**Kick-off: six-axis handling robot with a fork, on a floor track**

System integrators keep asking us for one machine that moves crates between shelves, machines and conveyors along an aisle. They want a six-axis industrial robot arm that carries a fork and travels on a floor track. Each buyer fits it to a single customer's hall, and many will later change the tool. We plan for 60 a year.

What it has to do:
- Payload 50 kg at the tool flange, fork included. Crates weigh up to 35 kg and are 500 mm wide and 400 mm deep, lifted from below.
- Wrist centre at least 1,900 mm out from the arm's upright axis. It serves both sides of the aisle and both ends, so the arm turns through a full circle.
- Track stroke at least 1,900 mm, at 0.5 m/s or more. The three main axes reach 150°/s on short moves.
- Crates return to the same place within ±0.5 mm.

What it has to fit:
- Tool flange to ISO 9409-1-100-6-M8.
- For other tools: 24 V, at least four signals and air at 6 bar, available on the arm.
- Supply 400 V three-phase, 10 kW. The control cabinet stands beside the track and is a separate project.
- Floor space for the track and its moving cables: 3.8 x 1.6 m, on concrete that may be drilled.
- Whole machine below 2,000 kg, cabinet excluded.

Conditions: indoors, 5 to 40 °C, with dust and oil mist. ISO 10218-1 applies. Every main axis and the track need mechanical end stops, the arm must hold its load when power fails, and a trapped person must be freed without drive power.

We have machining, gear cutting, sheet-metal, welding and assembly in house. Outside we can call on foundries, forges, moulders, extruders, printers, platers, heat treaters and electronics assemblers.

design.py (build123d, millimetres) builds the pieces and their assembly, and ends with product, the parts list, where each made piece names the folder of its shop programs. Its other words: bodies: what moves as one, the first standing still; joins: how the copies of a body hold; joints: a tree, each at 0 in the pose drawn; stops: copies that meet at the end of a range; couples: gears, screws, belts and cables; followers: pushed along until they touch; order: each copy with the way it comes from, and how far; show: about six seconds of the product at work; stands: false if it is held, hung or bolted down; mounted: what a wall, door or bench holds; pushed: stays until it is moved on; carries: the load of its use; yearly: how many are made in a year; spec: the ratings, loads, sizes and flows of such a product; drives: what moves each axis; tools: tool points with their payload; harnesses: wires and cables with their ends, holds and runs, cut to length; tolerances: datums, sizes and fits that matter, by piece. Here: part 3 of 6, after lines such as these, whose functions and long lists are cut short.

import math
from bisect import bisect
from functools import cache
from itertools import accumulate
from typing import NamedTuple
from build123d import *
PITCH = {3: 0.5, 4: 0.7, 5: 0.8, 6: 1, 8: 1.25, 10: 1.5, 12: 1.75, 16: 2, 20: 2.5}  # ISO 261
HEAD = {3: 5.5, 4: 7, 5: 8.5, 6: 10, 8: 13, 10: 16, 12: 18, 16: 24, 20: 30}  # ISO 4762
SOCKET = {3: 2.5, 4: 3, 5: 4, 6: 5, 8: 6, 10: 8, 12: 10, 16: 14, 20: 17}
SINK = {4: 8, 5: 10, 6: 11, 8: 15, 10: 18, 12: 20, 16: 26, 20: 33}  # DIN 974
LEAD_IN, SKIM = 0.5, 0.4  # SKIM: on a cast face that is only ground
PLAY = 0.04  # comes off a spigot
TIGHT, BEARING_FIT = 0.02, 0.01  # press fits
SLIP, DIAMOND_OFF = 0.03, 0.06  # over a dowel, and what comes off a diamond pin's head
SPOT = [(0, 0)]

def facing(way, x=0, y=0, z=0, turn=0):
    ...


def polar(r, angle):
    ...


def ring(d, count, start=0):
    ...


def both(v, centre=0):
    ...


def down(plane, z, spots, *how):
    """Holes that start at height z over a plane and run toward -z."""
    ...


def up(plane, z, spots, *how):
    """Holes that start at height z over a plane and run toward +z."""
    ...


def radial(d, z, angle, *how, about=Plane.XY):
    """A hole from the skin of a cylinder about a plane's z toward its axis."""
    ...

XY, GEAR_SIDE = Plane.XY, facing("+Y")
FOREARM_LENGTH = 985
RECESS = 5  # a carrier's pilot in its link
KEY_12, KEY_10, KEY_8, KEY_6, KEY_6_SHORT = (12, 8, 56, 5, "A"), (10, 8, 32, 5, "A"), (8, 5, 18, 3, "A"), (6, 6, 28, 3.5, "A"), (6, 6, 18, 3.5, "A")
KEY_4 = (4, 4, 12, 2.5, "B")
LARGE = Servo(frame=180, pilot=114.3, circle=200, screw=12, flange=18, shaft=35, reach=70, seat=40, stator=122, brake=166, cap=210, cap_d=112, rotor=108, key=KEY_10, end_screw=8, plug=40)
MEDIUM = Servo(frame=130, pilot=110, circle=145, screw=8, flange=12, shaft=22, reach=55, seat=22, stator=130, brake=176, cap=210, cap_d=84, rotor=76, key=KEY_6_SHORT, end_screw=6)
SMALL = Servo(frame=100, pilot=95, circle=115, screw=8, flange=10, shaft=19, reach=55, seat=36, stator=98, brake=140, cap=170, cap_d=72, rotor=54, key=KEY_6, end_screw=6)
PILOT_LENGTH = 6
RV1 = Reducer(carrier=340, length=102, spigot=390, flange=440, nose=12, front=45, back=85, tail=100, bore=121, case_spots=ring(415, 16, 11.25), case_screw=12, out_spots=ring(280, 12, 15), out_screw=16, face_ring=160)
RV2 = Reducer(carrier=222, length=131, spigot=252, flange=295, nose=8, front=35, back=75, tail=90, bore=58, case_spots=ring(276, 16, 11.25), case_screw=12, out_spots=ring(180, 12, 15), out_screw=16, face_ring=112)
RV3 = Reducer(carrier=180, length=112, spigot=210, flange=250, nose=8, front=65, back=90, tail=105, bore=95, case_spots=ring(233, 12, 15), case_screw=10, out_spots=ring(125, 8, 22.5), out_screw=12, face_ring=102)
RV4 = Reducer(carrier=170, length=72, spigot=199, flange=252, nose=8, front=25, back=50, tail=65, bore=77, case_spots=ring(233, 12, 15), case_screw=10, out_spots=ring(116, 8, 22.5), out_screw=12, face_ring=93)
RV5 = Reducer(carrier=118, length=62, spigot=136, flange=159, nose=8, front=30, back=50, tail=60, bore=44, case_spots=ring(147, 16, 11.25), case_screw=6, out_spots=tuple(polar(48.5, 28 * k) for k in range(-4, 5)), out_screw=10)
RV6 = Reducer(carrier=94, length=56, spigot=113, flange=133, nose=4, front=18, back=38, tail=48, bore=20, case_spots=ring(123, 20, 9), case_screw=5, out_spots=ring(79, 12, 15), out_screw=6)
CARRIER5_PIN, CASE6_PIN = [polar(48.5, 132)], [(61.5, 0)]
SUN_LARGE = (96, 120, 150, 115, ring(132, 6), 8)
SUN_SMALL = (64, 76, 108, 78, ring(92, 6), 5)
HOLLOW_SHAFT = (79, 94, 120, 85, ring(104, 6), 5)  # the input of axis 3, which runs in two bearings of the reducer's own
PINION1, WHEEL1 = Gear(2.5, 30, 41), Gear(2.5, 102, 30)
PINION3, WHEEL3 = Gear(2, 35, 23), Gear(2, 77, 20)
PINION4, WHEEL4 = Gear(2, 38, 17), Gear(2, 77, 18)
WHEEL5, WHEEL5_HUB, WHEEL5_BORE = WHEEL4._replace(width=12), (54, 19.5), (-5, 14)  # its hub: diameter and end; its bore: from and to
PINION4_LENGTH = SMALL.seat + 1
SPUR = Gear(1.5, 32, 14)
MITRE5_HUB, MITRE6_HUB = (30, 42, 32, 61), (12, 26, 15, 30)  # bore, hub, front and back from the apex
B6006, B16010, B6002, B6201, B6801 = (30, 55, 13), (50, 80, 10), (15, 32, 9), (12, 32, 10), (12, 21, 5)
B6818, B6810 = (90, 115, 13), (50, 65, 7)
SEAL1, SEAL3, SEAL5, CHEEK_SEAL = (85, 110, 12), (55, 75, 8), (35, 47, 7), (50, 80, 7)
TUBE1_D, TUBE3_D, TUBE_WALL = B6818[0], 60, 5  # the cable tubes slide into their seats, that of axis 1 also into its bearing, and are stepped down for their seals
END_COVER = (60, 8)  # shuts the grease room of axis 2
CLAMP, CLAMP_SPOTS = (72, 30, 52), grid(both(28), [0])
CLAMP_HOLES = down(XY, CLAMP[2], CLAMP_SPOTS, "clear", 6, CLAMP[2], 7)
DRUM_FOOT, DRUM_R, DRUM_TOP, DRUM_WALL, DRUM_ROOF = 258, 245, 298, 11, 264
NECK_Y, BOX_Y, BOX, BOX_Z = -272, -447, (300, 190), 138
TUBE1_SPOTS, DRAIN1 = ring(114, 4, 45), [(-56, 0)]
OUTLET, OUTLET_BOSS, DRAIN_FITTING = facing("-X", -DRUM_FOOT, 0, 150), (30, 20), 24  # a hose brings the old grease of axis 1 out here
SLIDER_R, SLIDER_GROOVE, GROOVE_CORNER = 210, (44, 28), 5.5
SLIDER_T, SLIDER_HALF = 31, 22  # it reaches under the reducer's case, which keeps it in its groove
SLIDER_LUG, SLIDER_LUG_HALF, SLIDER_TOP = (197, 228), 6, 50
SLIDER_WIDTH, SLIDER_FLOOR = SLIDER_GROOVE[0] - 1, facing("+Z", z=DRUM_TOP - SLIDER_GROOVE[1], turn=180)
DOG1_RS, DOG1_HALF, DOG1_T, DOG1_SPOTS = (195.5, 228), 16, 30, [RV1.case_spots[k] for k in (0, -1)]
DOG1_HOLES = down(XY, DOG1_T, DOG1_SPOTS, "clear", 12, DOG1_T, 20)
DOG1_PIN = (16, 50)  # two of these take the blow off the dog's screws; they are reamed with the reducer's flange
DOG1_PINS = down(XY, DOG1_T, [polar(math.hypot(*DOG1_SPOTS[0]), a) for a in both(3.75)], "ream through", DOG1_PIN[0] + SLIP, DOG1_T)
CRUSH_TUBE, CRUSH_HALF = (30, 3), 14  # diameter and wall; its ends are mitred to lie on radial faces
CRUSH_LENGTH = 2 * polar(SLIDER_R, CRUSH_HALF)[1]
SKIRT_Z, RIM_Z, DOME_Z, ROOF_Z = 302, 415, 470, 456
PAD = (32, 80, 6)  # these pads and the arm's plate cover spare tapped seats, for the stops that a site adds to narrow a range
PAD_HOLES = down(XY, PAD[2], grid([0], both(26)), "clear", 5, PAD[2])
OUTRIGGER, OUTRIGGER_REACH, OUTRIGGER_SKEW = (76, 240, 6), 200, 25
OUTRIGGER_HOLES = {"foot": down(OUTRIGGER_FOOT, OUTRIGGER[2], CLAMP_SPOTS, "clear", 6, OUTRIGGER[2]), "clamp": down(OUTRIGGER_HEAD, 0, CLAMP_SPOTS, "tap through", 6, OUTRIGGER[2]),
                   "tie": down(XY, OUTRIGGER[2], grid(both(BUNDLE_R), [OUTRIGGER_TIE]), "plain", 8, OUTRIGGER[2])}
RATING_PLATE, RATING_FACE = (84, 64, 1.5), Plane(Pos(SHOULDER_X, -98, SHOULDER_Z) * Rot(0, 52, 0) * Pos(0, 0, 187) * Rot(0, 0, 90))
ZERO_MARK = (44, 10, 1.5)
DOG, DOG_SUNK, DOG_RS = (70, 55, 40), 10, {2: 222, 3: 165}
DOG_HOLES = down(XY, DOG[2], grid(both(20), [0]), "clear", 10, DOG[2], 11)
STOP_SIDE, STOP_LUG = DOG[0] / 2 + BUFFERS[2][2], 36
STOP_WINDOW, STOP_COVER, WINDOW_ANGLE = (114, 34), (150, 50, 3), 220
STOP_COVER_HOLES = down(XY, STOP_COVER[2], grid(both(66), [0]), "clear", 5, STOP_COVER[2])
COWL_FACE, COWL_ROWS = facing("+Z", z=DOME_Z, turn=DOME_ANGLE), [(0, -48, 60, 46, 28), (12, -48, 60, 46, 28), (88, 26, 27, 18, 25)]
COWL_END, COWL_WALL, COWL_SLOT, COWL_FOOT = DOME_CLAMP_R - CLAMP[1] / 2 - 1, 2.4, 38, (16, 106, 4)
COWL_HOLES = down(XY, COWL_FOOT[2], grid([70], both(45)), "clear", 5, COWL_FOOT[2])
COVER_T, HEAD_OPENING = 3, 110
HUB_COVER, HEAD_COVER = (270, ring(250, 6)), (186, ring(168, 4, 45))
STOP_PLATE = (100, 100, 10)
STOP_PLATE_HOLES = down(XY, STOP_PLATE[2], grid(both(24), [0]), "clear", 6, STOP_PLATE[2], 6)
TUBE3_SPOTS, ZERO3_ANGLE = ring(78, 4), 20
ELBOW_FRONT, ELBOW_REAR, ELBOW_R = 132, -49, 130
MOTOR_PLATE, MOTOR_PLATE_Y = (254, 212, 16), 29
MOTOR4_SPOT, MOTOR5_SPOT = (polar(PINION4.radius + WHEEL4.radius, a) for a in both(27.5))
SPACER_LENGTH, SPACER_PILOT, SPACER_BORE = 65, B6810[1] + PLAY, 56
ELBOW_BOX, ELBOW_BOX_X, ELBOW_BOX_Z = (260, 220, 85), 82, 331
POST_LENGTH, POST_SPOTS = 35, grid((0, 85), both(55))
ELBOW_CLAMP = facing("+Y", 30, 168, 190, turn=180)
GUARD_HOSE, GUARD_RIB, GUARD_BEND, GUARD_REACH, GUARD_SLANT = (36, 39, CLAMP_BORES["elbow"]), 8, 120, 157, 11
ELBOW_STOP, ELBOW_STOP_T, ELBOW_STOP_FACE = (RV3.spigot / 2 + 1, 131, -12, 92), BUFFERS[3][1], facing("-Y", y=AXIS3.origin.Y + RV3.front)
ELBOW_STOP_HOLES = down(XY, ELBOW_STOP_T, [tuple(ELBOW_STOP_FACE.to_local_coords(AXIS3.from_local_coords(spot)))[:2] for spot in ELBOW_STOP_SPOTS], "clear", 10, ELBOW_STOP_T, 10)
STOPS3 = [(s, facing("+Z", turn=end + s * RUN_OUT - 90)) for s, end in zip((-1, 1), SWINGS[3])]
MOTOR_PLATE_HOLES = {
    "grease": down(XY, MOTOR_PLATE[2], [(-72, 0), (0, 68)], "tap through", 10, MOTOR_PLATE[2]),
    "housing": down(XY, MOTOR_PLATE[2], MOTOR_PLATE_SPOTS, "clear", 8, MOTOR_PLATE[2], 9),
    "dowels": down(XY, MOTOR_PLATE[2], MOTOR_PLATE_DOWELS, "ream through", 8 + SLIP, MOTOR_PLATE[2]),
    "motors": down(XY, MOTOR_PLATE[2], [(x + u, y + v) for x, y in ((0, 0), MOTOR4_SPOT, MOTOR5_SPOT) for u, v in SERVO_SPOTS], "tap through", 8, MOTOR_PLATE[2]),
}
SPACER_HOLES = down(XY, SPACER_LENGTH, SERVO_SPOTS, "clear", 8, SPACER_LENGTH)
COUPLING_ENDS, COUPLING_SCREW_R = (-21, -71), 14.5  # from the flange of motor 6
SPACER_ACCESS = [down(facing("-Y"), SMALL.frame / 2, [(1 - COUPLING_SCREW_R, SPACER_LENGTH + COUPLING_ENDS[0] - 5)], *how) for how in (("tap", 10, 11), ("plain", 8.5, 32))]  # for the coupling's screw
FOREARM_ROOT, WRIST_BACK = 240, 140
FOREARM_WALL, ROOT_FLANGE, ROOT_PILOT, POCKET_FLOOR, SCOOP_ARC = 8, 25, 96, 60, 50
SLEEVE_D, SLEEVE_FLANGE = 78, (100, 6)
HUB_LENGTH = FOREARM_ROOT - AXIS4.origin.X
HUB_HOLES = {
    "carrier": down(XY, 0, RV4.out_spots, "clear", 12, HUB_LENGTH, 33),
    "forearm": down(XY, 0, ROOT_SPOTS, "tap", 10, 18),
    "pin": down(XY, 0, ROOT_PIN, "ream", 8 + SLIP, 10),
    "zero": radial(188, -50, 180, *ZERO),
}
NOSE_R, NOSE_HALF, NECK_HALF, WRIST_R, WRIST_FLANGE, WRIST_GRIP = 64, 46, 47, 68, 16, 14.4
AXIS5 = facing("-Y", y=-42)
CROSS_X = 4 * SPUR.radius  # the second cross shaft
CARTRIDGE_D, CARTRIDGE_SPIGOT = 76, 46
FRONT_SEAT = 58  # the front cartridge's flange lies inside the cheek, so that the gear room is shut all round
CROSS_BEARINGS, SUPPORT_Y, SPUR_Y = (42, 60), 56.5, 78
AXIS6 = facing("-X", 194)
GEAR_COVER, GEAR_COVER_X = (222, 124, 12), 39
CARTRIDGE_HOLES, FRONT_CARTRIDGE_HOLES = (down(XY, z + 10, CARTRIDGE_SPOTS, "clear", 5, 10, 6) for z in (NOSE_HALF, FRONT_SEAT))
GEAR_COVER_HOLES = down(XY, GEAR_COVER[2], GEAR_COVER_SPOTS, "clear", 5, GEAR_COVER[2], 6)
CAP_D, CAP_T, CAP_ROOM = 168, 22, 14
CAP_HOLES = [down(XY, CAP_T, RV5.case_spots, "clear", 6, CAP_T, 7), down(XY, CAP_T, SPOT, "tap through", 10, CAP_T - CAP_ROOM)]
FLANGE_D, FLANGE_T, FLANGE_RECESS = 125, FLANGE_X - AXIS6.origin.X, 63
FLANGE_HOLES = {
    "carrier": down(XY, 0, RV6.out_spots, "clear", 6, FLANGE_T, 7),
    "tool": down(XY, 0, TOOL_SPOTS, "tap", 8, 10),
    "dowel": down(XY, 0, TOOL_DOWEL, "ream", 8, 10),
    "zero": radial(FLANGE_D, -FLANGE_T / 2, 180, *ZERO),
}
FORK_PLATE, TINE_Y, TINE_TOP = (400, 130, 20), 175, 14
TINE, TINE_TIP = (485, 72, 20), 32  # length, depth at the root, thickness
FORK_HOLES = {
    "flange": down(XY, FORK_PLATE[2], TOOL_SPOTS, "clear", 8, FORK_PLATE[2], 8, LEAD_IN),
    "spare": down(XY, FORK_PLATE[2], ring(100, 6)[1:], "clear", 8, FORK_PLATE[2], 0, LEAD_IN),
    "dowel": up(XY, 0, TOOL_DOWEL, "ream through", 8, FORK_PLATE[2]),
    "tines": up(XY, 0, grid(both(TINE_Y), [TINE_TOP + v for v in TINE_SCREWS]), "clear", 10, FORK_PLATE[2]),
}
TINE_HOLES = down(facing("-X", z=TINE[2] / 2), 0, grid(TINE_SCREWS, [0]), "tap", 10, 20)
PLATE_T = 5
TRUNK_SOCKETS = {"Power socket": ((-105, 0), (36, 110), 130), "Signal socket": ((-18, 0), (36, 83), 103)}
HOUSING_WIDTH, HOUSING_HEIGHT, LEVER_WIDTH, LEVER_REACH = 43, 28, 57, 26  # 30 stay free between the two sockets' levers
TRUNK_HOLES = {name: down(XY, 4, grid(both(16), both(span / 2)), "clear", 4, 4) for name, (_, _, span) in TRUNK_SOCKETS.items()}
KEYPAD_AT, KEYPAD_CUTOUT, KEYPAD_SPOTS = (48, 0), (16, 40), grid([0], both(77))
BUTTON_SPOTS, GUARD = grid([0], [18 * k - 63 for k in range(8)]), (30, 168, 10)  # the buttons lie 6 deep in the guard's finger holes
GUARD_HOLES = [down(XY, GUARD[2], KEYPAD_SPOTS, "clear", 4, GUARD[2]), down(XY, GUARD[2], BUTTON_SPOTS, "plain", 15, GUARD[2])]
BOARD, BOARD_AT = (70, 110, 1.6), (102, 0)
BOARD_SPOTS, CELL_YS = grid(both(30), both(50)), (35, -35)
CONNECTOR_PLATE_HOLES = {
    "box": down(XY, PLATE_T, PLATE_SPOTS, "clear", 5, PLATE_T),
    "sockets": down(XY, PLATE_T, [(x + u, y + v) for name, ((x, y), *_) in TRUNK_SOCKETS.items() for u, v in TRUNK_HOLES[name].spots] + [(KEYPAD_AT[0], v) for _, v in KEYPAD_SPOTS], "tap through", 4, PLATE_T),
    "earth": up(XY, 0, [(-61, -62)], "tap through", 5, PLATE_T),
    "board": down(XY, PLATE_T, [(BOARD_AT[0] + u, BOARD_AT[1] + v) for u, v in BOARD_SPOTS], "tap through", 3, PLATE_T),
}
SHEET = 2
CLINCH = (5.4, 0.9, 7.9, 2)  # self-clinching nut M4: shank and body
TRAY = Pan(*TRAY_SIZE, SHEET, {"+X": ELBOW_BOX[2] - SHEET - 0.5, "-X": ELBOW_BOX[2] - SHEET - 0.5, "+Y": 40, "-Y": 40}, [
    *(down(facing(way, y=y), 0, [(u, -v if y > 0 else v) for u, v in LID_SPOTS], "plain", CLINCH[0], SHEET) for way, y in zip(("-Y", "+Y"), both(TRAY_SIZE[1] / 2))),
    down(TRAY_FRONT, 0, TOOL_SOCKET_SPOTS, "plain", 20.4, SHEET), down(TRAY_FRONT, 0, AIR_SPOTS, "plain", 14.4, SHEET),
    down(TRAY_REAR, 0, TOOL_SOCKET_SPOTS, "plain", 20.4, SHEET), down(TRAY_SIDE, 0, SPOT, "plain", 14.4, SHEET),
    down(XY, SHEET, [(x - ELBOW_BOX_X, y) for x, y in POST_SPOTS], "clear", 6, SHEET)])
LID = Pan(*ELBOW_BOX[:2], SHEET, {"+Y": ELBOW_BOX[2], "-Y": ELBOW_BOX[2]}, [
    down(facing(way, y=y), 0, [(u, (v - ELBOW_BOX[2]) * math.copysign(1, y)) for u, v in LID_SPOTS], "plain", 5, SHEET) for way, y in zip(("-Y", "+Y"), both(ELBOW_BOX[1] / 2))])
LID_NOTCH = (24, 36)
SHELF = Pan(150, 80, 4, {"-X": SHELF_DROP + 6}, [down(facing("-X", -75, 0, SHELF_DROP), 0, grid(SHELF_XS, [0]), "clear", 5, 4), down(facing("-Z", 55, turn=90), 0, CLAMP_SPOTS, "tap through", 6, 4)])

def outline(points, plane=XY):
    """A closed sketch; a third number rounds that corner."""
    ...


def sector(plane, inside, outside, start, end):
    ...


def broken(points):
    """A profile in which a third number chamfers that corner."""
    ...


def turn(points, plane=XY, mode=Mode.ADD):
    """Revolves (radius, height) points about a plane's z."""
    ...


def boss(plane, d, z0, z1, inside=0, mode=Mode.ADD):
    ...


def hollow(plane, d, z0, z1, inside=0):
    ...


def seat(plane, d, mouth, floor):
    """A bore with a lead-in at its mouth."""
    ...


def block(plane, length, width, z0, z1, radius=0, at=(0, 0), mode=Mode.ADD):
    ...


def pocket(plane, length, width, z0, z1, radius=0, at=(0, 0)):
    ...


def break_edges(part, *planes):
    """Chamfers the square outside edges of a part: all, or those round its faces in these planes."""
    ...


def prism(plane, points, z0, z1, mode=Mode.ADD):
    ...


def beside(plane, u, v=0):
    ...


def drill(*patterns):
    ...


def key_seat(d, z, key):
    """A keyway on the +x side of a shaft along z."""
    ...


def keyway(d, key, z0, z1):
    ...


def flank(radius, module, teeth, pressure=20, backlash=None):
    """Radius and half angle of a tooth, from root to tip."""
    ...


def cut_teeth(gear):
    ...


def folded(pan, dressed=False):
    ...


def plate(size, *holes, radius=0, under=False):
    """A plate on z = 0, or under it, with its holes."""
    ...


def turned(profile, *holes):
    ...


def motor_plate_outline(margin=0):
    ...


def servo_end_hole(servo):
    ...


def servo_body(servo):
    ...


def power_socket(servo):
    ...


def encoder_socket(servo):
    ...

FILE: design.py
def servo_rotor(servo):
    r, j, shoulder = servo.shaft / 2, servo.shaft / 2 + 2.5, servo.seat - servo.reach
    with BuildPart() as rotor:
        turn(broken([(0, -servo.reach), (r, -servo.reach, LEAD_IN), (r, shoulder), (j, shoulder), (j, servo.brake), (5, servo.brake), (5, servo.brake + 12), (0, servo.brake + 12)]))
        boss(XY, servo.rotor, servo.flange, servo.stator - 6)  # magnets
        boss(XY, servo.rotor, servo.stator + 4, servo.stator + 10)  # brake disc
        boss(XY, 40, servo.brake + 10, servo.brake + 12)  # code disc
        key_seat(servo.shaft, shoulder - servo.seat / 2, servo.key)
        drill(servo_end_hole(servo))
    return rotor.part


def servo_brake(servo):
    with BuildPart() as brake:
        prism(XY, servo_body(servo), servo.stator, servo.brake)
        chamfer(brake.edges().group_by(Axis.Z)[-1], 3)
        chamfer(brake.edges().group_by(Axis.Z)[0], 1)
        block(power_socket(servo), servo.plug + 7, servo.plug + 2, -18, -10, 3)
        boss(power_socket(servo), servo.plug, -10, 0)
        hollow(XY, servo.shaft + 5.1, servo.stator, servo.brake)
        hollow(XY, servo.rotor + 4, servo.stator + 3.7, servo.stator + 10.3)
    return brake.part


def servo_encoder(servo):
    r = servo.cap_d / 2
    with BuildPart() as encoder:
        turn([(0, servo.brake), (r, servo.brake), (r - 1, servo.cap - 5, 3), (r - 12, servo.cap - 5), (r - 14, servo.cap), (0, servo.cap)])
        boss(encoder_socket(servo), 16, -16, 0)
        hollow(XY, servo.cap_d - 10, servo.brake, servo.brake + 13)
    return encoder.part


def o_ring(bore, cord):
    """Drawn round, in the groove of a spigot that fits this bore; it is squeezed by a fifth."""
    with BuildPart() as seal:
        Torus(bore / 2 - 0.3 * cord, cord / 2)
    return seal.part


def face_ring(unit):
    """Drawn round, in the groove of a carrier's face; it is squeezed by a fifth."""
    with BuildPart() as seal:
        Torus(unit.face_ring / 2, 1)
    return seal.part


# ---------------------------------------------------------------- cycloidal reducers


CASE_PINS = {RV1: [up(XY, RV1.front, DOG1_PINS.spots, "ream to the floor", DOG1_PIN[0] - TIGHT, DOG1_PIN[1] / 2)], RV6: [down(XY, RV6.back, CASE6_PIN, "ream", 5 + SLIP, 9)]}
CARRIER_PINS = {RV5: [up(XY, 0, CARRIER5_PIN, "ream", 8 + SLIP, 11)]}


def case_holes(unit):
    if unit is RV5:
        return down(XY, unit.back, unit.case_spots, "clear", unit.case_screw, unit.back - unit.front)
    return up(XY, unit.front, unit.case_spots, "clear", unit.case_screw, unit.back - unit.front)


def carrier_holes(unit):
    if unit is RV5:
        return down(XY, unit.length, unit.out_spots, "clear", unit.out_screw, unit.length, 10)
    return up(XY, 0, unit.out_spots, "tap", unit.out_screw, 1.6 * unit.out_screw + 2)


def main_bearings(unit):
    """From and to of the two angular-contact bearings between case and carrier."""
    w = unit.length // 6
    return (unit.nose + 5, unit.nose + 5 + w), (unit.tail - 3 - w, unit.tail - 3)


def input_bearings(unit):
    """From and to of the bearings between carrier and input; the motor's shaft carries that of axis 2."""
    if unit in (RV5, RV6):
        return [(20, 29), (unit.length - 11, unit.length - 2)]
    return [] if unit is RV2 else [(24, 36)] * (unit is RV3) + [(unit.length - 22, unit.length - 10)]


def reducer_case(unit):
    r, s, f, groove = unit.carrier / 2 + 0.05, (unit.spigot - PLAY) / 2, unit.flange / 2, (unit.back + unit.tail) / 2
    with BuildPart() as case:
        turn(broken([(r, unit.nose), (s, unit.nose, 1), (s, unit.front), (f, unit.front, 0.5), (f, unit.back, 0.5), (s, unit.back), (s, unit.tail, 1), (r, unit.tail)]))
        hollow(XY, unit.spigot, groove - 1.5, groove + 1.5, unit.spigot - 3.2)
        for z0, z1 in main_bearings(unit):
            hollow(XY, unit.carrier + 8.1, z0 - 0.05, z1 + 0.05)
        drill(case_holes(unit), *CASE_PINS.get(unit, ()))
    return case.part


def reducer_carrier(unit):
    r = (unit.carrier - PLAY) / 2
    with BuildPart() as carrier:
        turn(broken([(0, 0), (r, 0, LEAD_IN), (r, unit.length, 1), (0, unit.length)]))
        for z0, z1 in main_bearings(unit):
            boss(XY, unit.carrier + 8, z0, z1)
        hollow(XY, unit.bore, 15 * (unit is RV6), unit.length)
        for z0, z1 in input_bearings(unit):
            hollow(XY, unit.bore + 6, z0 - 0.1, z1 + 0.1)
        if unit.face_ring:
            hollow(XY, unit.face_ring + 3, 0, 1.6, unit.face_ring - 3)
        drill(carrier_holes(unit), *CARRIER_PINS.get(unit, ()))
    return carrier.part


def sun_holes(sun, face):
    return down(XY, face, sun[4], "tap through", sun[5], 10)


def centre_gear(unit, sun, face):
    bore, neck, flange, pilot = (d / 2 for d in sun[:4])
    with BuildPart() as gear:
        turn(broken([(bore, 20), (neck, 20), (neck, face - 10), (flange, face - 10), (flange, face), (pilot - PLAY / 2, face), (pilot - PLAY / 2, face + 2.8, 0.3),
                     (pilot - 2, face + 2.8), (pilot - 2, face + 1.5), (bore, face + 1.5)]))
        for ends in input_bearings(unit):
            boss(XY, unit.bore + 5.9, *ends, sun[0])
        drill(sun_holes(sun, face))
    return gear.part


INPUT2_HOLE = up(XY, -160, SPOT, "clear", 8, 90, 45)


def make_axis_2_input():
    """In the motor's frame."""
    with BuildPart() as gear:
        turn(broken([(0, -160), (18, -160, 1), (18, -100), (28, -90), (28, LARGE.seat - LARGE.reach - 1, 1), (0, LARGE.seat - LARGE.reach - 1)]))
        hollow(XY, LARGE.shaft, -LARGE.reach, 0)
        keyway(LARGE.shaft, KEY_10, -LARGE.reach, 0)
        drill(INPUT2_HOLE)
    return gear.part


SHY = 1  # a shaft ends so far inside its gear, so that the end screw clamps the gear on the thinnest shim
# Each mitre gear is gauged to its mounting distance. A pack of 0.2 to 1.8 lies behind it; the tube shaft is shifted by sharing 2 between the two sides of its bearing
SHIM = 1
SHIMS = {"Shim 12": (12.1, 18, SHIM), "Shim 30": (30.1, 42, SHIM), "Shim 45": (45, 54.9, SHIM)}  # DIN 988
MITRE_KEYS = {KEY_8: MITRE5_HUB[3] - SHY - KEY_8[2] / 2, KEY_4: MITRE6_HUB[2] + SHY + KEY_4[2] / 2}  # from the apex
INPUT_ENDS = {5: up(XY, AXIS5.origin.Y + MITRE5_HUB[2] + SHY, SPOT, "tap", 6, 14), 6: down(XY, AXIS6.origin.X - CROSS_X - MITRE6_HUB[2] - SHY, SPOT, "tap", 4, 9)}


def wrist_input(unit, apex, hub, key, end_hole):
    """The input shaft of a wrist reducer, ordered with the seat of its mitre gear."""
    d, _, front, back = hub
    z0, z1 = sorted(apex + math.copysign(v, -apex) for v in (front + SHY, back + SHIM))
    with BuildPart() as shaft:
        boss(XY, unit.bore - 2, *((z1, unit.length - 2) if apex < 0 else (16, z0)))
        for ends in input_bearings(unit):
            boss(XY, unit.bore + 5.9, *ends)
        boss(XY, d, z0, z1)
        key_seat(d, apex + math.copysign(MITRE_KEYS[key], -apex), key)
        drill(end_hole)
    return shaft.part


# ---------------------------------------------------------------- gears, shafts and their mounts


def blank(gear, bore):
    return [(bore / 2, 0, LEAD_IN), (gear.tip, 0), (gear.tip, gear.width), (bore / 2, gear.width, LEAD_IN)]


WHEEL_HOLES = {gear: down(XY, gear.width, sun[4], "clear", sun[5], gear.width, sunk) for gear, sun, sunk in ((WHEEL1, SUN_LARGE, 9), (WHEEL3, HOLLOW_SHAFT, 8), (WHEEL4, SUN_SMALL, 6))}
CROSS_END = SPUR_Y + SPUR.width - SHY
CROSS_HOLES = [up(XY, MITRE6_HUB[2] + SHY, SPOT, "tap", 4, 9), down(XY, CROSS_END, SPOT, "tap", 4, 9)]
SLEEVE_SEAT = WRIST_BACK - MITRE5_HUB[3] - B6006[2]
CLIPS = {32: (33.7, 1.2), 55: (58, 2), 50: (47, 2)}  # DIN 472 and DIN 471: groove and thickness by bore or shaft
SNAPS = {12: (11.5, 1, 1.3), 21: (21.5, 1, 1.75), 30: (29.2, 1.5, 2.3)}  # snap rings without lugs: groove, thickness and radial width
# The long shafts lie along z, measured from axis 3. Each is fixed at the wrist, between a snap ring and its mitre gear, and floats at the elbow
# They are too long for the lathe, so snap rings in ground grooves stand for shoulders, and bought rings for raised seal tracks
WHEEL5_X, SHAFT_LEAD = ELBOW_REAR + 18, 0.4
TUBE_SHAFT = (WHEEL5_X - WHEEL5_BORE[1] - 4, FOREARM_LENGTH - MITRE5_HUB[2])
TUBE_SNAPS = (WHEEL5_X - WHEEL5_BORE[1] - SNAPS[30][1], WHEEL5_X - WHEEL5_BORE[0] + B6006[2], FOREARM_LENGTH - WRIST_BACK + SLEEVE_SEAT - SNAPS[30][1])
TUBE_KEYS = (WHEEL5_X - sum(WHEEL5_BORE) / 2, FOREARM_LENGTH - MITRE_KEYS[KEY_8])
# A bearing in the forearm's hub shortens the tube shaft's span, so that the inner shaft can't set it whirling. Its outer ring slides, and the hub's seal lies behind it
HUB_BEARING, HUB_FLOAT = -9, 3  # from the forearm's root
HUB_SEAL = HUB_BEARING - HUB_FLOAT
HUB_WEB = HUB_SEAL - SEAL5[2] - 4
SEAL_TRACK = 20  # on these the seals' lips are wide enough to pass clear of keyway and grooves
SEAL_TRACK_ZS = (FOREARM_ROOT + HUB_BEARING - SEAL_TRACK / 2, FOREARM_LENGTH - WRIST_BACK)
MOTOR6_END = ELBOW_REAR - MOTOR_PLATE[2] - SPACER_LENGTH + SMALL.reach
SPACER_RING = (12.1, 16, 5)  # ground to set the backlash
INNER_SHAFT, INNER_BEARING = (MOTOR6_END + 3, FOREARM_LENGTH - MITRE6_HUB[2] - SHY), FOREARM_LENGTH - MITRE6_HUB[3] - SPACER_RING[2] - B6801[2]
INNER_SNAPS = (INNER_BEARING - SNAPS[21][1], INNER_BEARING + B6801[2])
INNER_KEYS = (INNER_SHAFT[0] + KEY_4[2] / 2, FOREARM_LENGTH - MITRE_KEYS[KEY_4])
STEADY_ZS = (TUBE_SHAFT[0] + 2, 280, 610)  # sealed bearings in the tube's honed bore keep the inner shaft from whirling
# Outside grooves for a circlip and two O-rings: diameter, root, lower flank and width
GROOVES = {"cartridge": (B16010[0], CLIPS[50][0], SUPPORT_Y + B16010[2], 2.15), "axis_1_tube": (TUBE1_D, TUBE1_D - 3.1, 14, 2.65), "axis_3_tube": (TUBE3_D, TUBE3_D - 3.1, 14, 2.65)}
WHEEL5_END = WHEEL5_HUB[1] + B6810[2]
MITRE5_SCREWS = [radial(MITRE5_HUB[1], 48, a, "tap through", 5, 6.5) for a in both(120)]
DOG_POINT = (3.5, 2)  # ISO 4028 M5
TUBE_HOLES = [radial(B6006[0], FOREARM_LENGTH - 48, a, "plain", DOG_POINT[0] + 0.1, (B6006[0] - B6801[1]) / 2 + 0.5) for a in both(120)]
INNER_HOLE = down(XY, INNER_SHAFT[1], SPOT, "tap", 4, 9)
# A bellows coupling, in the motor's frame: 0.15 of offset puts 20 N on the inner shaft's bearing. Both hubs are keyed and clamped
COUPLING_D, COUPLING_HUB, COUPLING_SLIT, BELLOWS = 40, 14, (1.5, 10), (15, 19, 5)  # slit: width and depth; bellows: root and crest radius, folds
COUPLING_SCREWS = down(facing("-Y"), 5, [(-COUPLING_SCREW_R, end + s * COUPLING_SLIT[1] / 2) for s, end in zip((-1, 1), COUPLING_ENDS)], "clear", 4, 5)
COUPLING_THREADS = down(facing("-Y"), -COUPLING_SLIT[0] / 2, COUPLING_SCREWS.spots, "tap through", 4, 16)


def clip_groove(bore, z):
    """Profile points of a circlip groove whose lower flank lies at z, going down."""
    d, t = CLIPS[bore]
    w = {1.2: 1.3, 2: 2.15}[t]
    return [(bore / 2, z + w), (d / 2, z + w), (d / 2, z), (bore / 2, z)]


def wheel_on_bearing(gear, bearing):
    """One bore takes the centre gear's pilot and, shut in behind it, the bearing that runs on the cable tube."""
    r, z = bearing[1] / 2, bearing[2] + 3
    return [*blank(gear, bearing[1])[:3], (r - 3, gear.width, LEAD_IN), (r - 3, z), (r, z)]


def cable_tube(d, seal, flange, step, length):
    """The seal's track is smaller than the tube's seat, and ends in the 20 degree lead-in of DIN 3760."""
    r, track, bore = (d - SLIP) / 2, seal[0] / 2, seal[0] / 2 - TUBE_WALL
    return [(bore, -6, 3), (flange / 2, -6, LEAD_IN), (flange / 2, 0), (r, 0), (r, step), (track, step + 7), (track, length - 6), (track - 2.2, length), (bore, length, 1.5)]


def cartridge_profile(face, *neck):
    r = (CARTRIDGE_SPIGOT - PLAY) / 2
    return [(14, 39.5, 0.3), (r, 39.5, LEAD_IN), (r, face), (CARTRIDGE_D / 2, face, LEAD_IN), (CARTRIDGE_D / 2, face + 10), *neck,
            (25, SPUR_Y - 3), (24.3, SPUR_Y - 1), (16, SPUR_Y - 1, LEAD_IN), *clip_groove(32, 69.1), (16, CROSS_BEARINGS[0]), (14, CROSS_BEARINGS[0])]


TUBE1_LENGTH, LINER = DOME_Z + 4 - DRUM_ROOF, (65, 75.08, 80)  # the liner keeps the harness off the steel, and stands out at both ends: bore, outside, collar
# Turned profiles, (radius, height, chamfer)
PROFILES = {
    "axis_1_pinion": blank(PINION1, LARGE.shaft),
    "axis_1_wheel": wheel_on_bearing(WHEEL1, B6818),
    "axis_3_pinion": blank(PINION3, MEDIUM.shaft),
    "axis_3_wheel": blank(WHEEL3, HOLLOW_SHAFT[3]),
    "wrist_pinion": [*blank(PINION4, SMALL.shaft)[:3], (17, PINION4.width), (17, PINION4_LENGTH, LEAD_IN), (SMALL.shaft / 2, PINION4_LENGTH, LEAD_IN)],
    "axis_4_wheel": [*blank(WHEEL4, SUN_SMALL[3])[:3], ((B6006[1] + PLAY) / 2, WHEEL4.width, LEAD_IN), ((B6006[1] + PLAY) / 2, 3), (SUN_SMALL[3] / 2, 3)],
    "axis_5_wheel": [(B6006[0] / 2, WHEEL5_BORE[0], LEAD_IN), (20, WHEEL5_BORE[0], LEAD_IN), (20, 0), *blank(WHEEL5, B6006[0])[1:3], (WHEEL5_HUB[0] / 2, WHEEL5.width), (WHEEL5_HUB[0] / 2, WHEEL5_HUB[1]),
                     (B6810[0] / 2, WHEEL5_HUB[1]), (B6810[0] / 2, WHEEL5_END, LEAD_IN), (21.5, WHEEL5_END, LEAD_IN), (21.5, WHEEL5_BORE[1]), (B6006[0] / 2, WHEEL5_BORE[1])],
    "tube_shaft": [(B6801[1] / 2, TUBE_SHAFT[0]), *((B6006[0] / 2, z, SHAFT_LEAD) for z in TUBE_SHAFT), (B6801[1] / 2, TUBE_SHAFT[1], SHAFT_LEAD)],
    "inner_shaft": [(0, INNER_SHAFT[0]), *((B6801[0] / 2, z, SHAFT_LEAD) for z in INNER_SHAFT), (0, INNER_SHAFT[1])],
    "wrist_spur": blank(SPUR, MITRE6_HUB[0]),
    "wrist_idler": [*blank(SPUR, 28)[:3], (21, SPUR.width), (21, 16), (B6201[1] / 2, 16, LEAD_IN), *clip_groove(32, 2 + B6201[2]), (B6201[1] / 2, 2), (14, 2)],
    "idler_pin": [(3.3, -3.5), (SINK[6] / 2 - PLAY / 2, -3.5, 0.3), (SINK[6] / 2 - PLAY / 2, 0), (7.5, 0), (7.5, 4), (6, 4), (6, 13.8, 0.3), (3.3, 13.8)],
    "cross_shaft": [(0, MITRE6_HUB[2] + SHY), (6, MITRE6_HUB[2] + SHY, LEAD_IN), (6, MITRE6_HUB[3] + SHIM), (7.5, MITRE6_HUB[3] + SHIM, 0.3), (7.5, 51), (9.5, 51), (9.5, 60), (7.5, 60), (7.5, SPUR_Y, 0.3), (6, SPUR_Y),
                    (6, CROSS_END, LEAD_IN), (0, CROSS_END)],
    "cartridge": cartridge_profile(NOSE_HALF, (26.5, NOSE_HALF + 10), (26.5, SUPPORT_Y), (25, SUPPORT_Y)),
    "front_cartridge": cartridge_profile(FRONT_SEAT, (25, FRONT_SEAT + 10)),

    "shaft_sleeve": [(SEAL5[1] / 2, -6, LEAD_IN), ((SLEEVE_FLANGE[0] - PLAY) / 2, -6, LEAD_IN), ((SLEEVE_FLANGE[0] - PLAY) / 2, 0), (SLEEVE_D / 2 + TIGHT, 0), (SLEEVE_D / 2 + TIGHT, 46), (35, 56),
                     (35, SLEEVE_SEAT + 20, LEAD_IN), (27.5, SLEEVE_SEAT + 20, LEAD_IN), *clip_groove(55, SLEEVE_SEAT + B6006[2] + SHIM), (27.5, SLEEVE_SEAT - SHIM), (20, SLEEVE_SEAT - SHIM),
                     (20, 1), (SEAL5[1] / 2, 1)],
    "axis_1_tube": cable_tube(TUBE1_D, SEAL1, 138, 176, TUBE1_LENGTH),
    "tube_liner": [(LINER[0] / 2, -10, 3), (LINER[1] / 2, -10, LEAD_IN), (LINER[1] / 2, TUBE1_LENGTH), (LINER[2] / 2, TUBE1_LENGTH), (LINER[2] / 2, TUBE1_LENGTH + 5, 1), (LINER[0] / 2, TUBE1_LENGTH + 5, 3)],
    "axis_3_tube": cable_tube(TUBE3_D, SEAL3, 92, 164, 210),
    "forearm_hub": [(RV4.carrier / 2, -HUB_LENGTH - RECESS, LEAD_IN), (94, -HUB_LENGTH - RECESS, 1), (94, -38, 1), (90, -38), (90, 0, 1), ((ROOT_PILOT - PLAY) / 2, 0), ((ROOT_PILOT - PLAY) / 2, RECESS, LEAD_IN),
                    ((B6006[1] + PLAY) / 2, RECESS, LEAD_IN), ((B6006[1] + PLAY) / 2, HUB_SEAL), (SEAL5[1] / 2, HUB_SEAL, LEAD_IN), (SEAL5[1] / 2, HUB_SEAL - SEAL5[2]), (20, HUB_SEAL - SEAL5[2]),
                    (20, HUB_WEB), (42, HUB_WEB), (42, -HUB_LENGTH), (RV4.carrier / 2, -HUB_LENGTH)],
    "wrist_cap": [(RV5.spigot / 2, 0, LEAD_IN), (CAP_D / 2, 0, LEAD_IN), (CAP_D / 2, CAP_T, 3), (0, CAP_T), (0, CAP_ROOM), (RV5.spigot / 2, CAP_ROOM)],
    "tool_flange": [(RV6.carrier / 2, -FLANGE_T - 3, LEAD_IN), (FLANGE_D / 2, -FLANGE_T - 3, 1), (FLANGE_D / 2, 0, 1), (FLANGE_RECESS / 2, 0, LEAD_IN), (FLANGE_RECESS / 2, -6), (20, -6), (20, -FLANGE_T),
                    (RV6.carrier / 2, -FLANGE_T)],
    "centring_ring": [(20, -6, LEAD_IN), ((FLANGE_RECESS - PLAY) / 2, -6, LEAD_IN), ((FLANGE_RECESS - PLAY) / 2, 5.8, LEAD_IN), (20, 5.8, LEAD_IN)],
}


def spur_gear(name, gear, bore=None, key=None):
    with BuildPart() as wheel:
        turn(broken(PROFILES[name]))
        cut_teeth(gear)
        if key:
            keyway(bore, key, *(end(p[1] for p in PROFILES[name]) for end in (min, max)))
        elif gear in WHEEL_HOLES:
            drill(WHEEL_HOLES[gear])
    return wheel.part


def make_axis_1_pinion():
    return spur_gear("axis_1_pinion", PINION1, LARGE.shaft, LARGE.key)


def make_axis_1_wheel():
    return spur_gear("axis_1_wheel", WHEEL1)


def make_axis_3_pinion():
    return spur_gear("axis_3_pinion", PINION3, MEDIUM.shaft, MEDIUM.key)


def make_axis_3_wheel():
    return spur_gear("axis_3_wheel", WHEEL3)


def make_wrist_pinion():
    return spur_gear("wrist_pinion", PINION4, SMALL.shaft, SMALL.key)


def make_axis_4_wheel():
    return spur_gear("axis_4_wheel", WHEEL4)


def make_axis_5_wheel():
    return spur_gear("axis_5_wheel", WHEEL5, B6006[0], KEY_8)


def make_wrist_spur():
    return spur_gear("wrist_spur", SPUR, MITRE6_HUB[0], KEY_4)


def make_wrist_idler():
    return spur_gear("wrist_idler", SPUR)


def mitre_gear(gear, hub, key, *holes):
    """Its apex lies at the origin, its hub on +z and a tooth on +x."""
    bore, hub_d, front, back = hub
    cone, m = gear.radius * math.sqrt(2), gear.module
    inner = 1 - gear.width / cone
    rim = lambda rise, share=1: (share * (gear.radius + rise / math.sqrt(2)), share * (gear.radius - rise / math.sqrt(2)))
    side = [(r, math.radians(180 / gear.teeth / math.sqrt(2) - a)) for r, a in flank(cone, m, gear.teeth * math.sqrt(2))]
    side += [(cone + 1.6 * m, side[-1][1])]

    def gap(share):
        flanks = [[Vector(rim(r * math.cos(a) - cone)[0], s * r * math.sin(a), rim(r * math.cos(a) - cone)[1]) * share for r, a in side] for s in (-1, 1)]
        return Wire([Edge.make_spline(flanks[0][:-1]), *Wire.make_polygon([*flanks[0][-2:], *flanks[1][:-3:-1]], close=False).edges(), Edge.make_spline(flanks[1][-2::-1]), Edge.make_line(flanks[1][0], flanks[0][0])])

    cutter = Solid.make_loft([gap(inner - 0.02), gap(1.02)], ruled=True)
    with BuildPart() as mitre:
        toe, heel = rim(-1.8 * m, inner), rim(-2.2 * m)
        turn([(bore / 2, front), (toe[0] - 1, front), toe, rim(m, inner), rim(m), heel, (hub_d / 2, heel[1]), (hub_d / 2, back, 1.5), (bore / 2, back)])
        add([Rot(0, 0, (k + 0.5) * 360 / gear.teeth) * cutter for k in range(gear.teeth)], mode=Mode.SUBTRACT)
        keyway(bore, key, 0, back)
        drill(*holes)
    return mitre.part


CROSS_KEYS = (MITRE_KEYS[KEY_4], CROSS_END - KEY_4[2] / 2)


def snap_grooves(size, places):
    """Root diameter and flanks of the grooves for snap rings that lie from these heights up."""
    root, t, _ = SNAPS[size]
    return [(root, z - 0.05, z + t + 0.05) for z in places]


def cut_grooves(size, places):
    for root, *flanks in snap_grooves(size, places):
        hollow(XY, max(size, root), *flanks, min(size, root))


def make_tube_shaft():
    with BuildPart() as shaft:
        turn(broken(PROFILES["tube_shaft"]))
        cut_grooves(B6006[0], TUBE_SNAPS)
        cut_grooves(B6801[1], INNER_SNAPS)
        for z in TUBE_KEYS:
            key_seat(B6006[0], z, KEY_8)
        drill(*TUBE_HOLES)
    return shaft.part


def make_inner_shaft():
    with BuildPart() as shaft:
        turn(broken(PROFILES["inner_shaft"]))
        cut_grooves(B6801[0], INNER_SNAPS[:1])
        for z in INNER_KEYS:
            key_seat(B6801[0], z, KEY_4)
        drill(INNER_HOLE)
    return shaft.part


def make_seal_track():
    bore, r, end = (B6006[0] + SLIP) / 2, SEAL5[0] / 2, SEAL_TRACK / 2
    return turned([(bore, -end), (r - 0.8, -end), (r, 3 - end), (r, end - 3), (r - 0.8, end), (bore, end)])


def make_cross_shaft():
    with BuildPart() as shaft:
        turn(broken(PROFILES["cross_shaft"]))
        for z in CROSS_KEYS:
            key_seat(MITRE6_HUB[0], z, KEY_4)
        drill(*CROSS_HOLES)
    return shaft.part


def make_coupling():
    """The thin wall of its bellows is drawn filled"""
    (root, crest, folds), (z1, z0) = BELLOWS, COUPLING_ENDS
    step = (z1 - z0 - 2 * COUPLING_HUB) / (2 * folds + 1)
    with BuildPart() as coupling:
        boss(XY, 2 * root, z0 + COUPLING_HUB, z1 - COUPLING_HUB, 2 * root - 2)
        for z in (z0 + COUPLING_HUB + (2 * k + 1) * step for k in range(folds)):
            boss(XY, 2 * crest, z, z + step, 2 * root - 2)
        for d, key, mouth, s in zip((SMALL.shaft, B6801[0]), (SMALL.key, KEY_4), COUPLING_ENDS, (-1, 1)):
            back, cut = mouth + s * COUPLING_HUB, mouth + s * COUPLING_SLIT[1]
            boss(XY, COUPLING_D, mouth, back)
            seat(XY, d, mouth, back)
            keyway(d, key, *sorted((mouth, back)))
            pocket(XY, COUPLING_D, COUPLING_SLIT[0], *sorted((mouth, cut)), at=(-COUPLING_D / 2, 0))
            pocket(XY, COUPLING_D, 2 * COUPLING_D, *sorted((cut, cut + s)), at=(-COUPLING_D / 2, 0))
        drill(COUPLING_SCREWS._replace(face=COUPLING_SCREWS.face.offset(15), depth=20, sunk=15), COUPLING_THREADS)
    return coupling.part


TUBE1_HOLES, TUBE3_HOLES = up(XY, -6, TUBE1_SPOTS, "clear", 8, 6), up(XY, -6, TUBE3_SPOTS, "clear", 5, 6)
TUBE1_WINDOW = up(XY, -6, DRAIN1, "plain", SINK[10], 6)


def grooved(name, *holes):
    d, root, z, width = GROOVES[name]
    with BuildPart() as part:
        add(turned(PROFILES[name], *holes))
        hollow(XY, d, z, z + width, root)
    return part.part


def make_idler_pin():
    return turned(PROFILES["idler_pin"])


def make_cartridge():
    return grooved("cartridge", CARTRIDGE_HOLES)


def make_shaft_sleeve():
    return turned(PROFILES["shaft_sleeve"])


def make_front_cartridge():
    return turned(PROFILES["front_cartridge"], FRONT_CARTRIDGE_HOLES)


def make_axis_1_tube():
    return grooved("axis_1_tube", TUBE1_HOLES, TUBE1_WINDOW)


def make_tube_liner():
    return turned(PROFILES["tube_liner"])


def make_axis_3_tube():
    return grooved("axis_3_tube", TUBE3_HOLES)


def make_forearm_hub():
    return turned(PROFILES["forearm_hub"], *HUB_HOLES.values())


def make_wrist_cap():
    return turned(PROFILES["wrist_cap"], *CAP_HOLES)


def make_tool_flange():
    return turned(PROFILES["tool_flange"], *FLANGE_HOLES.values())


def make_centring_ring():
    return turned(PROFILES["centring_ring"])


# ---------------------------------------------------------------- plates, covers and the fork


def make_motor_plate():
    with BuildPart() as motor_plate:
        prism(XY, motor_plate_outline(), 0, MOTOR_PLATE[2])
        for spot in (MOTOR4_SPOT, MOTOR5_SPOT):
            seat(beside(XY, *spot), SMALL.pilot, MOTOR_PLATE[2], 0)
        seat(XY, SPACER_PILOT, MOTOR_PLATE[2], 0)
        drill(*MOTOR_PLATE_HOLES.values())
    return motor_plate.part


def make_motor_spacer():
    with BuildPart() as spacer:
        block(XY, SMALL.frame, SMALL.frame, 0, SPACER_LENGTH)
        boss(XY, SPACER_PILOT - PLAY, -RECESS, 0)
        hollow(XY, SPACER_BORE, -RECESS, SPACER_LENGTH)
        seat(XY, SMALL.pilot, SPACER_LENGTH, SPACER_LENGTH - PILOT_LENGTH - 1)
        drill(SPACER_HOLES, *SPACER_ACCESS)
    return spacer.part


def make_gear_cover():
    return plate(GEAR_COVER, GEAR_COVER_HOLES, radius=10)


def cover_holes(cover):
    return down(XY, COVER_T, cover[1], "clear", 5, COVER_T)


def make_hub_cover():
    return turned([(0, 0), (HUB_COVER[0] / 2, 0), (HUB_COVER[0] / 2, COVER_T), (0, COVER_T)], cover_holes(HUB_COVER))


def make_head_cover():
    return turned([(HEAD_OPENING / 2, 0), (HEAD_COVER[0] / 2, 0), (HEAD_COVER[0] / 2, COVER_T), (HEAD_OPENING / 2, COVER_T)], cover_holes(HEAD_COVER))


def make_stop_plate():
    return plate(STOP_PLATE, STOP_PLATE_HOLES)


def make_stop_dog():
    return plate(DOG, DOG_HOLES)


def dog_outline():
    return sector(XY, *DOG1_RS, *both(DOG1_HALF))


def slider_outline():
    return sector(XY, *both(SLIDER_WIDTH / 2, SLIDER_R), *both(SLIDER_HALF))


def slider_lug_outline():
    return sector(XY.offset(SLIDER_T), *SLIDER_LUG, *both(SLIDER_LUG_HALF))


def elbow_stop_outline():
    """A band on the reducer's flange, and a wing that stands in the dog's way."""
    flanks = [[tuple(face.from_local_coords((r, s * STOP_SIDE)))[:2] for r in (110, DOG_RS[3] + DOG[1] / 2)[::s]] for s, face in STOPS3[::-1]]
    band = sector(XY, *ELBOW_STOP)
    with BuildSketch() as sketch:
        Polygon(*flanks[0], *flanks[1], align=None)
        add(band)
    return sketch.sketch


def cut_plate(sketch, t, *holes):
    with BuildPart() as flat:
        extrude(sketch, t, dir=(0, 0, 1))
        drill(*holes)
    return flat.part


def make_axis_1_dog():
    return cut_plate(dog_outline(), DOG1_T, DOG1_HOLES, DOG1_PINS)


def make_stop_slider():
    with BuildPart() as slider:
        extrude(slider_outline(), SLIDER_T, dir=(0, 0, 1))
        extrude(slider_lug_outline(), SLIDER_TOP - SLIDER_T, dir=(0, 0, 1))
    return slider.part


def make_crush_tube():
    """It lies along y, with axis 1 on its -x side."""
    (d, wall), apex = CRUSH_TUBE, polar(SLIDER_R, CRUSH_HALF)[0]
    with BuildPart() as tube:
        boss(GEAR_SIDE, d, *both(CRUSH_LENGTH), d - 2 * wall)
        prism(beside(XY, -apex), [(0, 0), *(polar(2 * SLIDER_R, a) for a in both(CRUSH_HALF))], -d, d, Mode.INTERSECT)
    return tube.part


def make_stop_cover():
    return plate(STOP_COVER, STOP_COVER_HOLES, radius=4)


def make_outrigger():
    return plate(OUTRIGGER, *OUTRIGGER_HOLES.values(), radius=4)


def cowl_form(inset, mode):
    rows = [(z - inset * (z == COWL_ROWS[-1][0]), front + inset, wide - 1.25 * inset, r - inset, narrow - inset) for z, front, wide, r, narrow in COWL_ROWS]
    loft([outline([(front, -wide, r), (COWL_END - inset, -narrow), (COWL_END - inset, narrow), (front, wide, r)], XY.offset(z)) for z, front, wide, r, narrow in rows], ruled=True, mode=mode)


def make_harness_cowl():
    with BuildPart() as cowl:
        cowl_form(0, Mode.ADD)
        block(XY, *COWL_FOOT[:2], 0, COWL_FOOT[2], 7, (COWL_HOLES.spots[0][0], 0))
        cowl_form(COWL_WALL, Mode.SUBTRACT)
        pocket(facing("+X", COWL_END), COWL_SLOT, 2 * POST_LENGTH + CLAMP[2] + COWL_SLOT, -2 * COWL_WALL, 1, COWL_SLOT / 2 - 1)
        drill(COWL_HOLES)
    return cowl.part


def make_elbow_stop():
    return cut_plate(elbow_stop_outline(), ELBOW_STOP_T, ELBOW_STOP_HOLES)


def make_clamp_bracket():
    return folded(SHELF)


def make_keypad_guard():
    return plate(GUARD, *GUARD_HOLES)


def make_lug_pad():
    return plate(PAD, PAD_HOLES, radius=3)


def make_rating_plate():
    return plate(RATING_PLATE, radius=3)


def make_zero_mark():
    with BuildPart() as mark:
        block(XY, *ZERO_MARK[:2], 0, ZERO_MARK[2], 1)
        pocket(XY, 0.15, ZERO_MARK[1], ZERO_MARK[2] - 0.3, ZERO_MARK[2])
    return mark.part


def make_connector_plate():
    with BuildPart() as panel:
        block(XY, *BOX, 0, PLATE_T, 8)
        for spot, cutout, _ in TRUNK_SOCKETS.values():
            pocket(XY, *cutout, 0, PLATE_T, 2, spot)
        pocket(XY, *KEYPAD_CUTOUT, 0, PLATE_T, 2, KEYPAD_AT)
        drill(*CONNECTOR_PLATE_HOLES.values())
    return panel.part


def make_box_tray():
    return folded(TRAY)


def make_box_lid():
    with BuildPart() as lid:
        add(folded(LID))
        pocket(facing("-Y", y=-LID.width / 2, z=ELBOW_BOX[2]), LID_NOTCH[0], 2 * LID_NOTCH[1], -SHEET, 0, 8)
    return lid.part


def make_fork_plate():
    with BuildPart() as fork_plate:
        block(XY, *FORK_PLATE[:2], 0, FORK_PLATE[2])
        break_edges(fork_plate)
        seat(XY, FLANGE_RECESS, 0, 6)
        drill(*FORK_HOLES.values())
    return fork_plate.part


TINE_OUTLINE = [(0, 0), (0, -TINE[1]), (TINE[0], -TINE_TIP, 4), (TINE[0], 0, 4)]


def make_tine():
    with BuildPart() as tine:
        prism(XY, TINE_OUTLINE, 0, TINE[2])
        drill(TINE_HOLES)
    return tine.part


def make_battery_board():
    holders = [(s * 23.24, y - s * 6) for y in CELL_YS for s in (-1, 1)]
    return plate(BOARD, down(XY, BOARD[2], BOARD_SPOTS, "plain", 3.2, BOARD[2]), down(XY, BOARD[2], holders, "plain", 2.64, BOARD[2]))


# ---------------------------------------------------------------- standard parts


@cache
def cap_screw(d, length):
    with BuildPart() as screw:
        turn(broken([(0, -length), (d / 2, -length, 0.5), (d / 2, 0), (HEAD[d] / 2, 0), (HEAD[d] / 2, d, d / 12), (0, d)]))
        prism(XY, ring(SOCKET[d] / math.cos(math.pi / 6), 6), 0.45 * d, d, Mode.SUBTRACT)
    return screw.part


def set_screw(d, length):
    with BuildPart() as screw:
        turn(broken([(0, -length), (d / 2, -length, 0.6), (d / 2, 0), (0, 0)]))
        prism(XY, ring(d / 2 / math.cos(math.pi / 6), 6), -0.4 * length, 0, Mode.SUBTRACT)
    return screw.part


def make_dog_screw():
    with BuildPart() as screw:
        add(set_screw(5, 6))
        boss(XY, DOG_POINT[0], -6 - DOG_POINT[1], -6)
    return screw.part


def make_drain_fitting():
    return turned([(3, -8), (5, -8, 0.5), (5, 0), (8, 0), (8, DRAIN_FITTING, 1), (3, DRAIN_FITTING)])


def make_clinch_nut():
    shank, deep, body, high = CLINCH
    return turned([(2, -deep), (shank / 2, -deep), (shank / 2, 0), (body / 2, 0), (body / 2, high), (2, high)])


def make_end_cover():
    r, w = (END_COVER[0] + 0.2) / 2, END_COVER[1]
    return turned([(0, 0), (r, 0, LEAD_IN), (r, w), (r - 2, w), (r - 2, 2), (0, 2)])


def annulus(inside, outside, width):
    return turned([(inside / 2, 0), (outside / 2, 0), (outside / 2, width), (inside / 2, width)])


def inner_ring(bearing, tight=BEARING_FIT):
    """The interference or play that the bands of shaft and bore give is drawn on the bearing's rings"""
    bore, outside, width = bearing
    with BuildPart() as race:
        boss(XY, bore + 0.32 * (outside - bore), 0, width, bore - tight)
        boss(XY, bore + 0.66 * (outside - bore), 0.25 * width, 0.75 * width, bore)  # the balls
    return race.part


def outer_ring(bearing, tight=BEARING_FIT):
    bore, outside, width = bearing
    with BuildPart() as race:
        r = bore / 2 + 0.16 * (outside - bore) + 0.05
        turn(broken([(r, 0.3), (outside / 2 - 2, 0.3), (outside / 2 - 2, 0), ((outside + tight) / 2, 0, 0.3), ((outside + tight) / 2, width, 0.3), (outside / 2 - 2, width), (outside / 2 - 2, width - 0.3), (r, width - 0.3)]))
        hollow(XY, bore + 0.66 * (outside - bore) + 0.06, 0.25 * width - 0.03, 0.75 * width + 0.03)
    return race.part


def lip_seal(seal):
    r, outside, w = seal[0] / 2, (seal[1] + 0.1) / 2, seal[2]
    return turned([(r + 1, 0), (outside, 0), (outside, w), (outside - 2, w), (outside - 2, 2), (r + 3, 2), (r + 2, w - 1), (r - 0.2, w - 2)])


def circlip(bore):
    groove, t = CLIPS[bore]
    with BuildPart() as clip:
        boss(XY, groove, 0, t, bore - 4) if groove > bore else boss(XY, bore + 6, 0, t, groove)
        pocket(XY, bore, bore / 5, 0, t, at=(bore / 2, 0))
    return clip.part


def snap_ring(size):
    groove, t, width = SNAPS[size]
    with BuildPart() as snap:
        boss(XY, groove, 0, t, groove - 2 * width) if groove > size else boss(XY, groove + 2 * width, 0, t, groove)
        pocket(XY, size, size / 5, 0, t, at=(size / 2, 0))
    return snap.part


def parallel_key(key):
    with BuildPart() as feather:
        with BuildSketch(facing("+X")):
            SlotOverall(key[2], key[0], rotation=90) if key[4] == "A" else Rectangle(key[0], key[2])
        extrude(amount=key[1])
    return feather.part


def dowel(d, length):
    return turned([(0, 0), (d / 2, 0, d / 10), (d / 2, length, d / 10), (0, length)])


def diamond_pin(d, length):
    """Its free half bears only across x, the line to the round dowel."""
    with BuildPart() as pin:
        add(dowel(d, length))
        hollow(XY, d, length / 2, length, d - DIAMOND_OFF)
        for s in (-1, 1):
            prism(XY, [(0, -0.7 * d), (s * d, -0.7 * d), (s * d, 0.7 * d), (0, 0.7 * d), (s * 0.4 * d, 0)], length / 2, length, Mode.SUBTRACT)
    return pin.part

def post(d, length):
    """A hexagon spacer, male below and female above."""
    with BuildPart() as spacer:
        prism(XY, ring(2 * d, 6), 0, length)
        boss(XY, d, -round(1.6 * d), 0)
        hollow(XY, d, length - 2.2 * d, length)
    return spacer.part


def harness_clamp(bore):
    """Its two halves are drawn as one"""
    with BuildPart() as clamp:
        block(facing("-Y", z=CLAMP[2] / 2), CLAMP[0], CLAMP[2], -CLAMP[1] / 2, CLAMP[1] / 2, 2)
        hollow(facing("-Y", z=CLAMP[2] / 2), bore, -CLAMP[1], CLAMP[1])
        drill(CLAMP_HOLES)
    return clamp.part


def guard_hose_path():
    drop = ELBOW_CLAMP.origin.Z
    with BuildLine(Plane.XZ) as path:
        FilletPolyline((0, -3), (0, -drop), (GUARD_REACH, -drop), radius=GUARD_BEND)
    return path.wire()


def make_guard_hose():
    (bore, root, crest), path = GUARD_HOSE, guard_hose_path()
    with BuildPart() as hose:
        with BuildSketch(path ^ 0):
            Circle(root / 2)
            Circle(bore / 2, mode=Mode.SUBTRACT)
        sweep(path=path)
        with BuildSketch(*(path ^ (along / path.length) for along in range(GUARD_RIB // 2, int(path.length) - 2, GUARD_RIB))):
            Circle(crest / 2)
            Circle((bore + root) / 4, mode=Mode.SUBTRACT)
        extrude(amount=GUARD_RIB / 4, both=True)
    return hose.part


def make_grease_plug():
    with BuildPart() as plug:
        turn(broken([(0, -8), (5, -8, 0.5), (5, 0), (8, 0), (8, 4, 1), (0, 4)]))
        prism(XY, ring(5.8, 6), -1, 4, Mode.SUBTRACT)
    return plug.part


KEYPAD_HOLES = down(XY, 4, KEYPAD_SPOTS, "clear", 4, 4)


def trunk_socket(name):
    """Its two locking levers are drawn shut, and as one with the housing"""
    _, (width, length), span = TRUNK_SOCKETS[name]
    with BuildPart() as socket:
        block(XY, HOUSING_WIDTH, span + 10, 0, 4, 4)
        block(XY, width - 1, length - 1, -8, 0, 3)
        block(XY, HOUSING_WIDTH, length + 10, 4, HOUSING_HEIGHT, 5)
        for s in (-1, 1):
            pivot, grip = s * (length / 2 - 14), s * (length / 2 + LEVER_REACH)
            boss(facing("+X", 0, pivot, 16), 8, *both(LEVER_WIDTH / 2))
            for x in both(LEVER_WIDTH / 2 - 2.5):
                prism(facing("+X", x), [(pivot - s * 9, 9, 5), (pivot + s * 9, 9, 5), (grip, 30, 2), (grip, 42, 2), (pivot - s * 9, 42, 5)], -1.5, 1.5)
            block(XY, LEVER_WIDTH - 4, 6, 32, 40, at=(0, grip - s * 4))
        drill(TRUNK_HOLES[name])
    return socket.part


def make_keypad():
    with BuildPart() as keypad:
        block(XY, GUARD[0] - 2, GUARD[1] - 2, 0, 4, 4)
        block(XY, KEYPAD_CUTOUT[0] - 1, KEYPAD_CUTOUT[1] - 1, -10, 0, 2)
        for spot in BUTTON_SPOTS:
            boss(beside(XY, *spot), 13, 4, 8)
        drill(KEYPAD_HOLES)
    return keypad.part


def bulkhead(d, outside, bore=0):
    """A threaded body through a wall, with its hexagon on z = 0."""
    with BuildPart() as fitting:
        prism(XY, ring(d + 7, 6, 30), 0, 6)
        turn(broken([(0, -14), (d / 2, -14), (d / 2, outside, 1.5), (0, outside)]))
        if bore:
            hollow(XY, bore, -14, outside)
    return fitting.part


def lock_nut(d):
    with BuildPart() as nut:
        prism(XY, ring(d + 7, 6, 30), 0, 4)
        hollow(XY, d, 0, 4)
    return nut.part


# ---------------------------------------------------------------- list of pieces

ORANGE, YELLOW, PALE, GREY, BLACK = "#e0532c paint", "#e6d820 paint", "#e4e3d8 paint", "#8b9094 paint", "#17181a paint"
IRON, CAST_ALU, ALU, S235, DC01, C45, GEAR_STEEL = "ductile iron", "aluminium A356", "aluminium 6061-T6", "mild steel S235", "steel DC01", "steel C45", "case-hardening steel 16MnCr5"
S355 = "structural steel S355"
PIECES, PLACES, BODIES, JOINS, GROUPS = {}, {}, {"track": []}, [], []


def made(material, finish, *names):
    for name in names:
        PIECES[name] = {"folder": name.lower().replace(" ", "_"), "material": material, "finish": finish}


def tapped(*patterns):
    return [{"male": False, "d": h.size, "pitch": PITCH[h.size], "from": h.face.from_local_coords((*spot, 0)), "to": h.face.from_local_coords((*spot, -h.depth))} for h in patterns for spot in h.spots]


def thread(male, d, z0, z1, pitch=None):
    return [{"male": male, "d": d, "pitch": pitch or PITCH[d], "from": [0, 0, z0], "to": [0, 0, z1]}]


def bought(name, what, finish="steel", **more):
    PIECES[name] = {"bought": what, "finish": finish, "material": "steel", **more}


made(S235, PALE, "Deck", "Beam", "Tie", "Shoe", "Rail seat", "Rack seat", "Bracket", "Trough", "Trough foot")
made(DC01, YELLOW, "Hood")
made(S235, YELLOW, "Carriage", "Apron", "Chain arm")
made(S235, GREY, "Stop block", "Striker")
made(S235, ORANGE, "Hub cover", "Head cover", "Connector plate", "Stop cover")
made(S235, BLACK, "Tine")
made(S235, "zinc steel", "Stop plate", "Switch flag", "Clamp bracket", "Outrigger")
made("stainless steel 304", "steel", "Zero mark")
made(S235, "brass", "Stop dog")
made(S355, "blackened steel", "Axis 1 dog", "Stop slider", "Elbow stop")
made(DC01, ORANGE, "Box tray", "Box lid")
made(IRON, ORANGE, "Base", "Shoulder", "Lower arm")
made(CAST_ALU, ORANGE, "Connector box", "Elbow", "Forearm", "Wrist body", "Tilt housing")
made(ALU, BLACK, "Motor plate", "Motor spacer", "Gear cover", "Fork plate")
made(ALU, ORANGE, "Wrist cap")
made("aluminium 5052-H32", "#4a4744 paint", "Rating plate")
made(S235, "blackened steel", "Lug pad", "Crush tube")
made("ASA", "black plastic", "Harness cowl")
made("acetal (POM)", "black plastic", "Tube liner")
made(C45, "blackened steel", "Forearm hub", "Tool flange")
made(C45, "steel", "Axis 1 tube", "Axis 3 tube", "Cross shaft", "Cartridge", "Front cartridge", "Idler pin", "Inner shaft", "Centring ring")
made(ALU, "aluminium", "Shaft sleeve", "Keypad guard")
made("hardened shaft steel", "steel", "Tube shaft")
made(GEAR_STEEL, "steel", "Axis 1 pinion", "Axis 1 wheel", "Axis 3 pinion", "Axis 3 wheel", "Wrist pinion", "Axis 4 wheel", "Axis 5 wheel", "Wrist spur", "Wrist idler")
made("FR4", "green plastic", "Battery board")
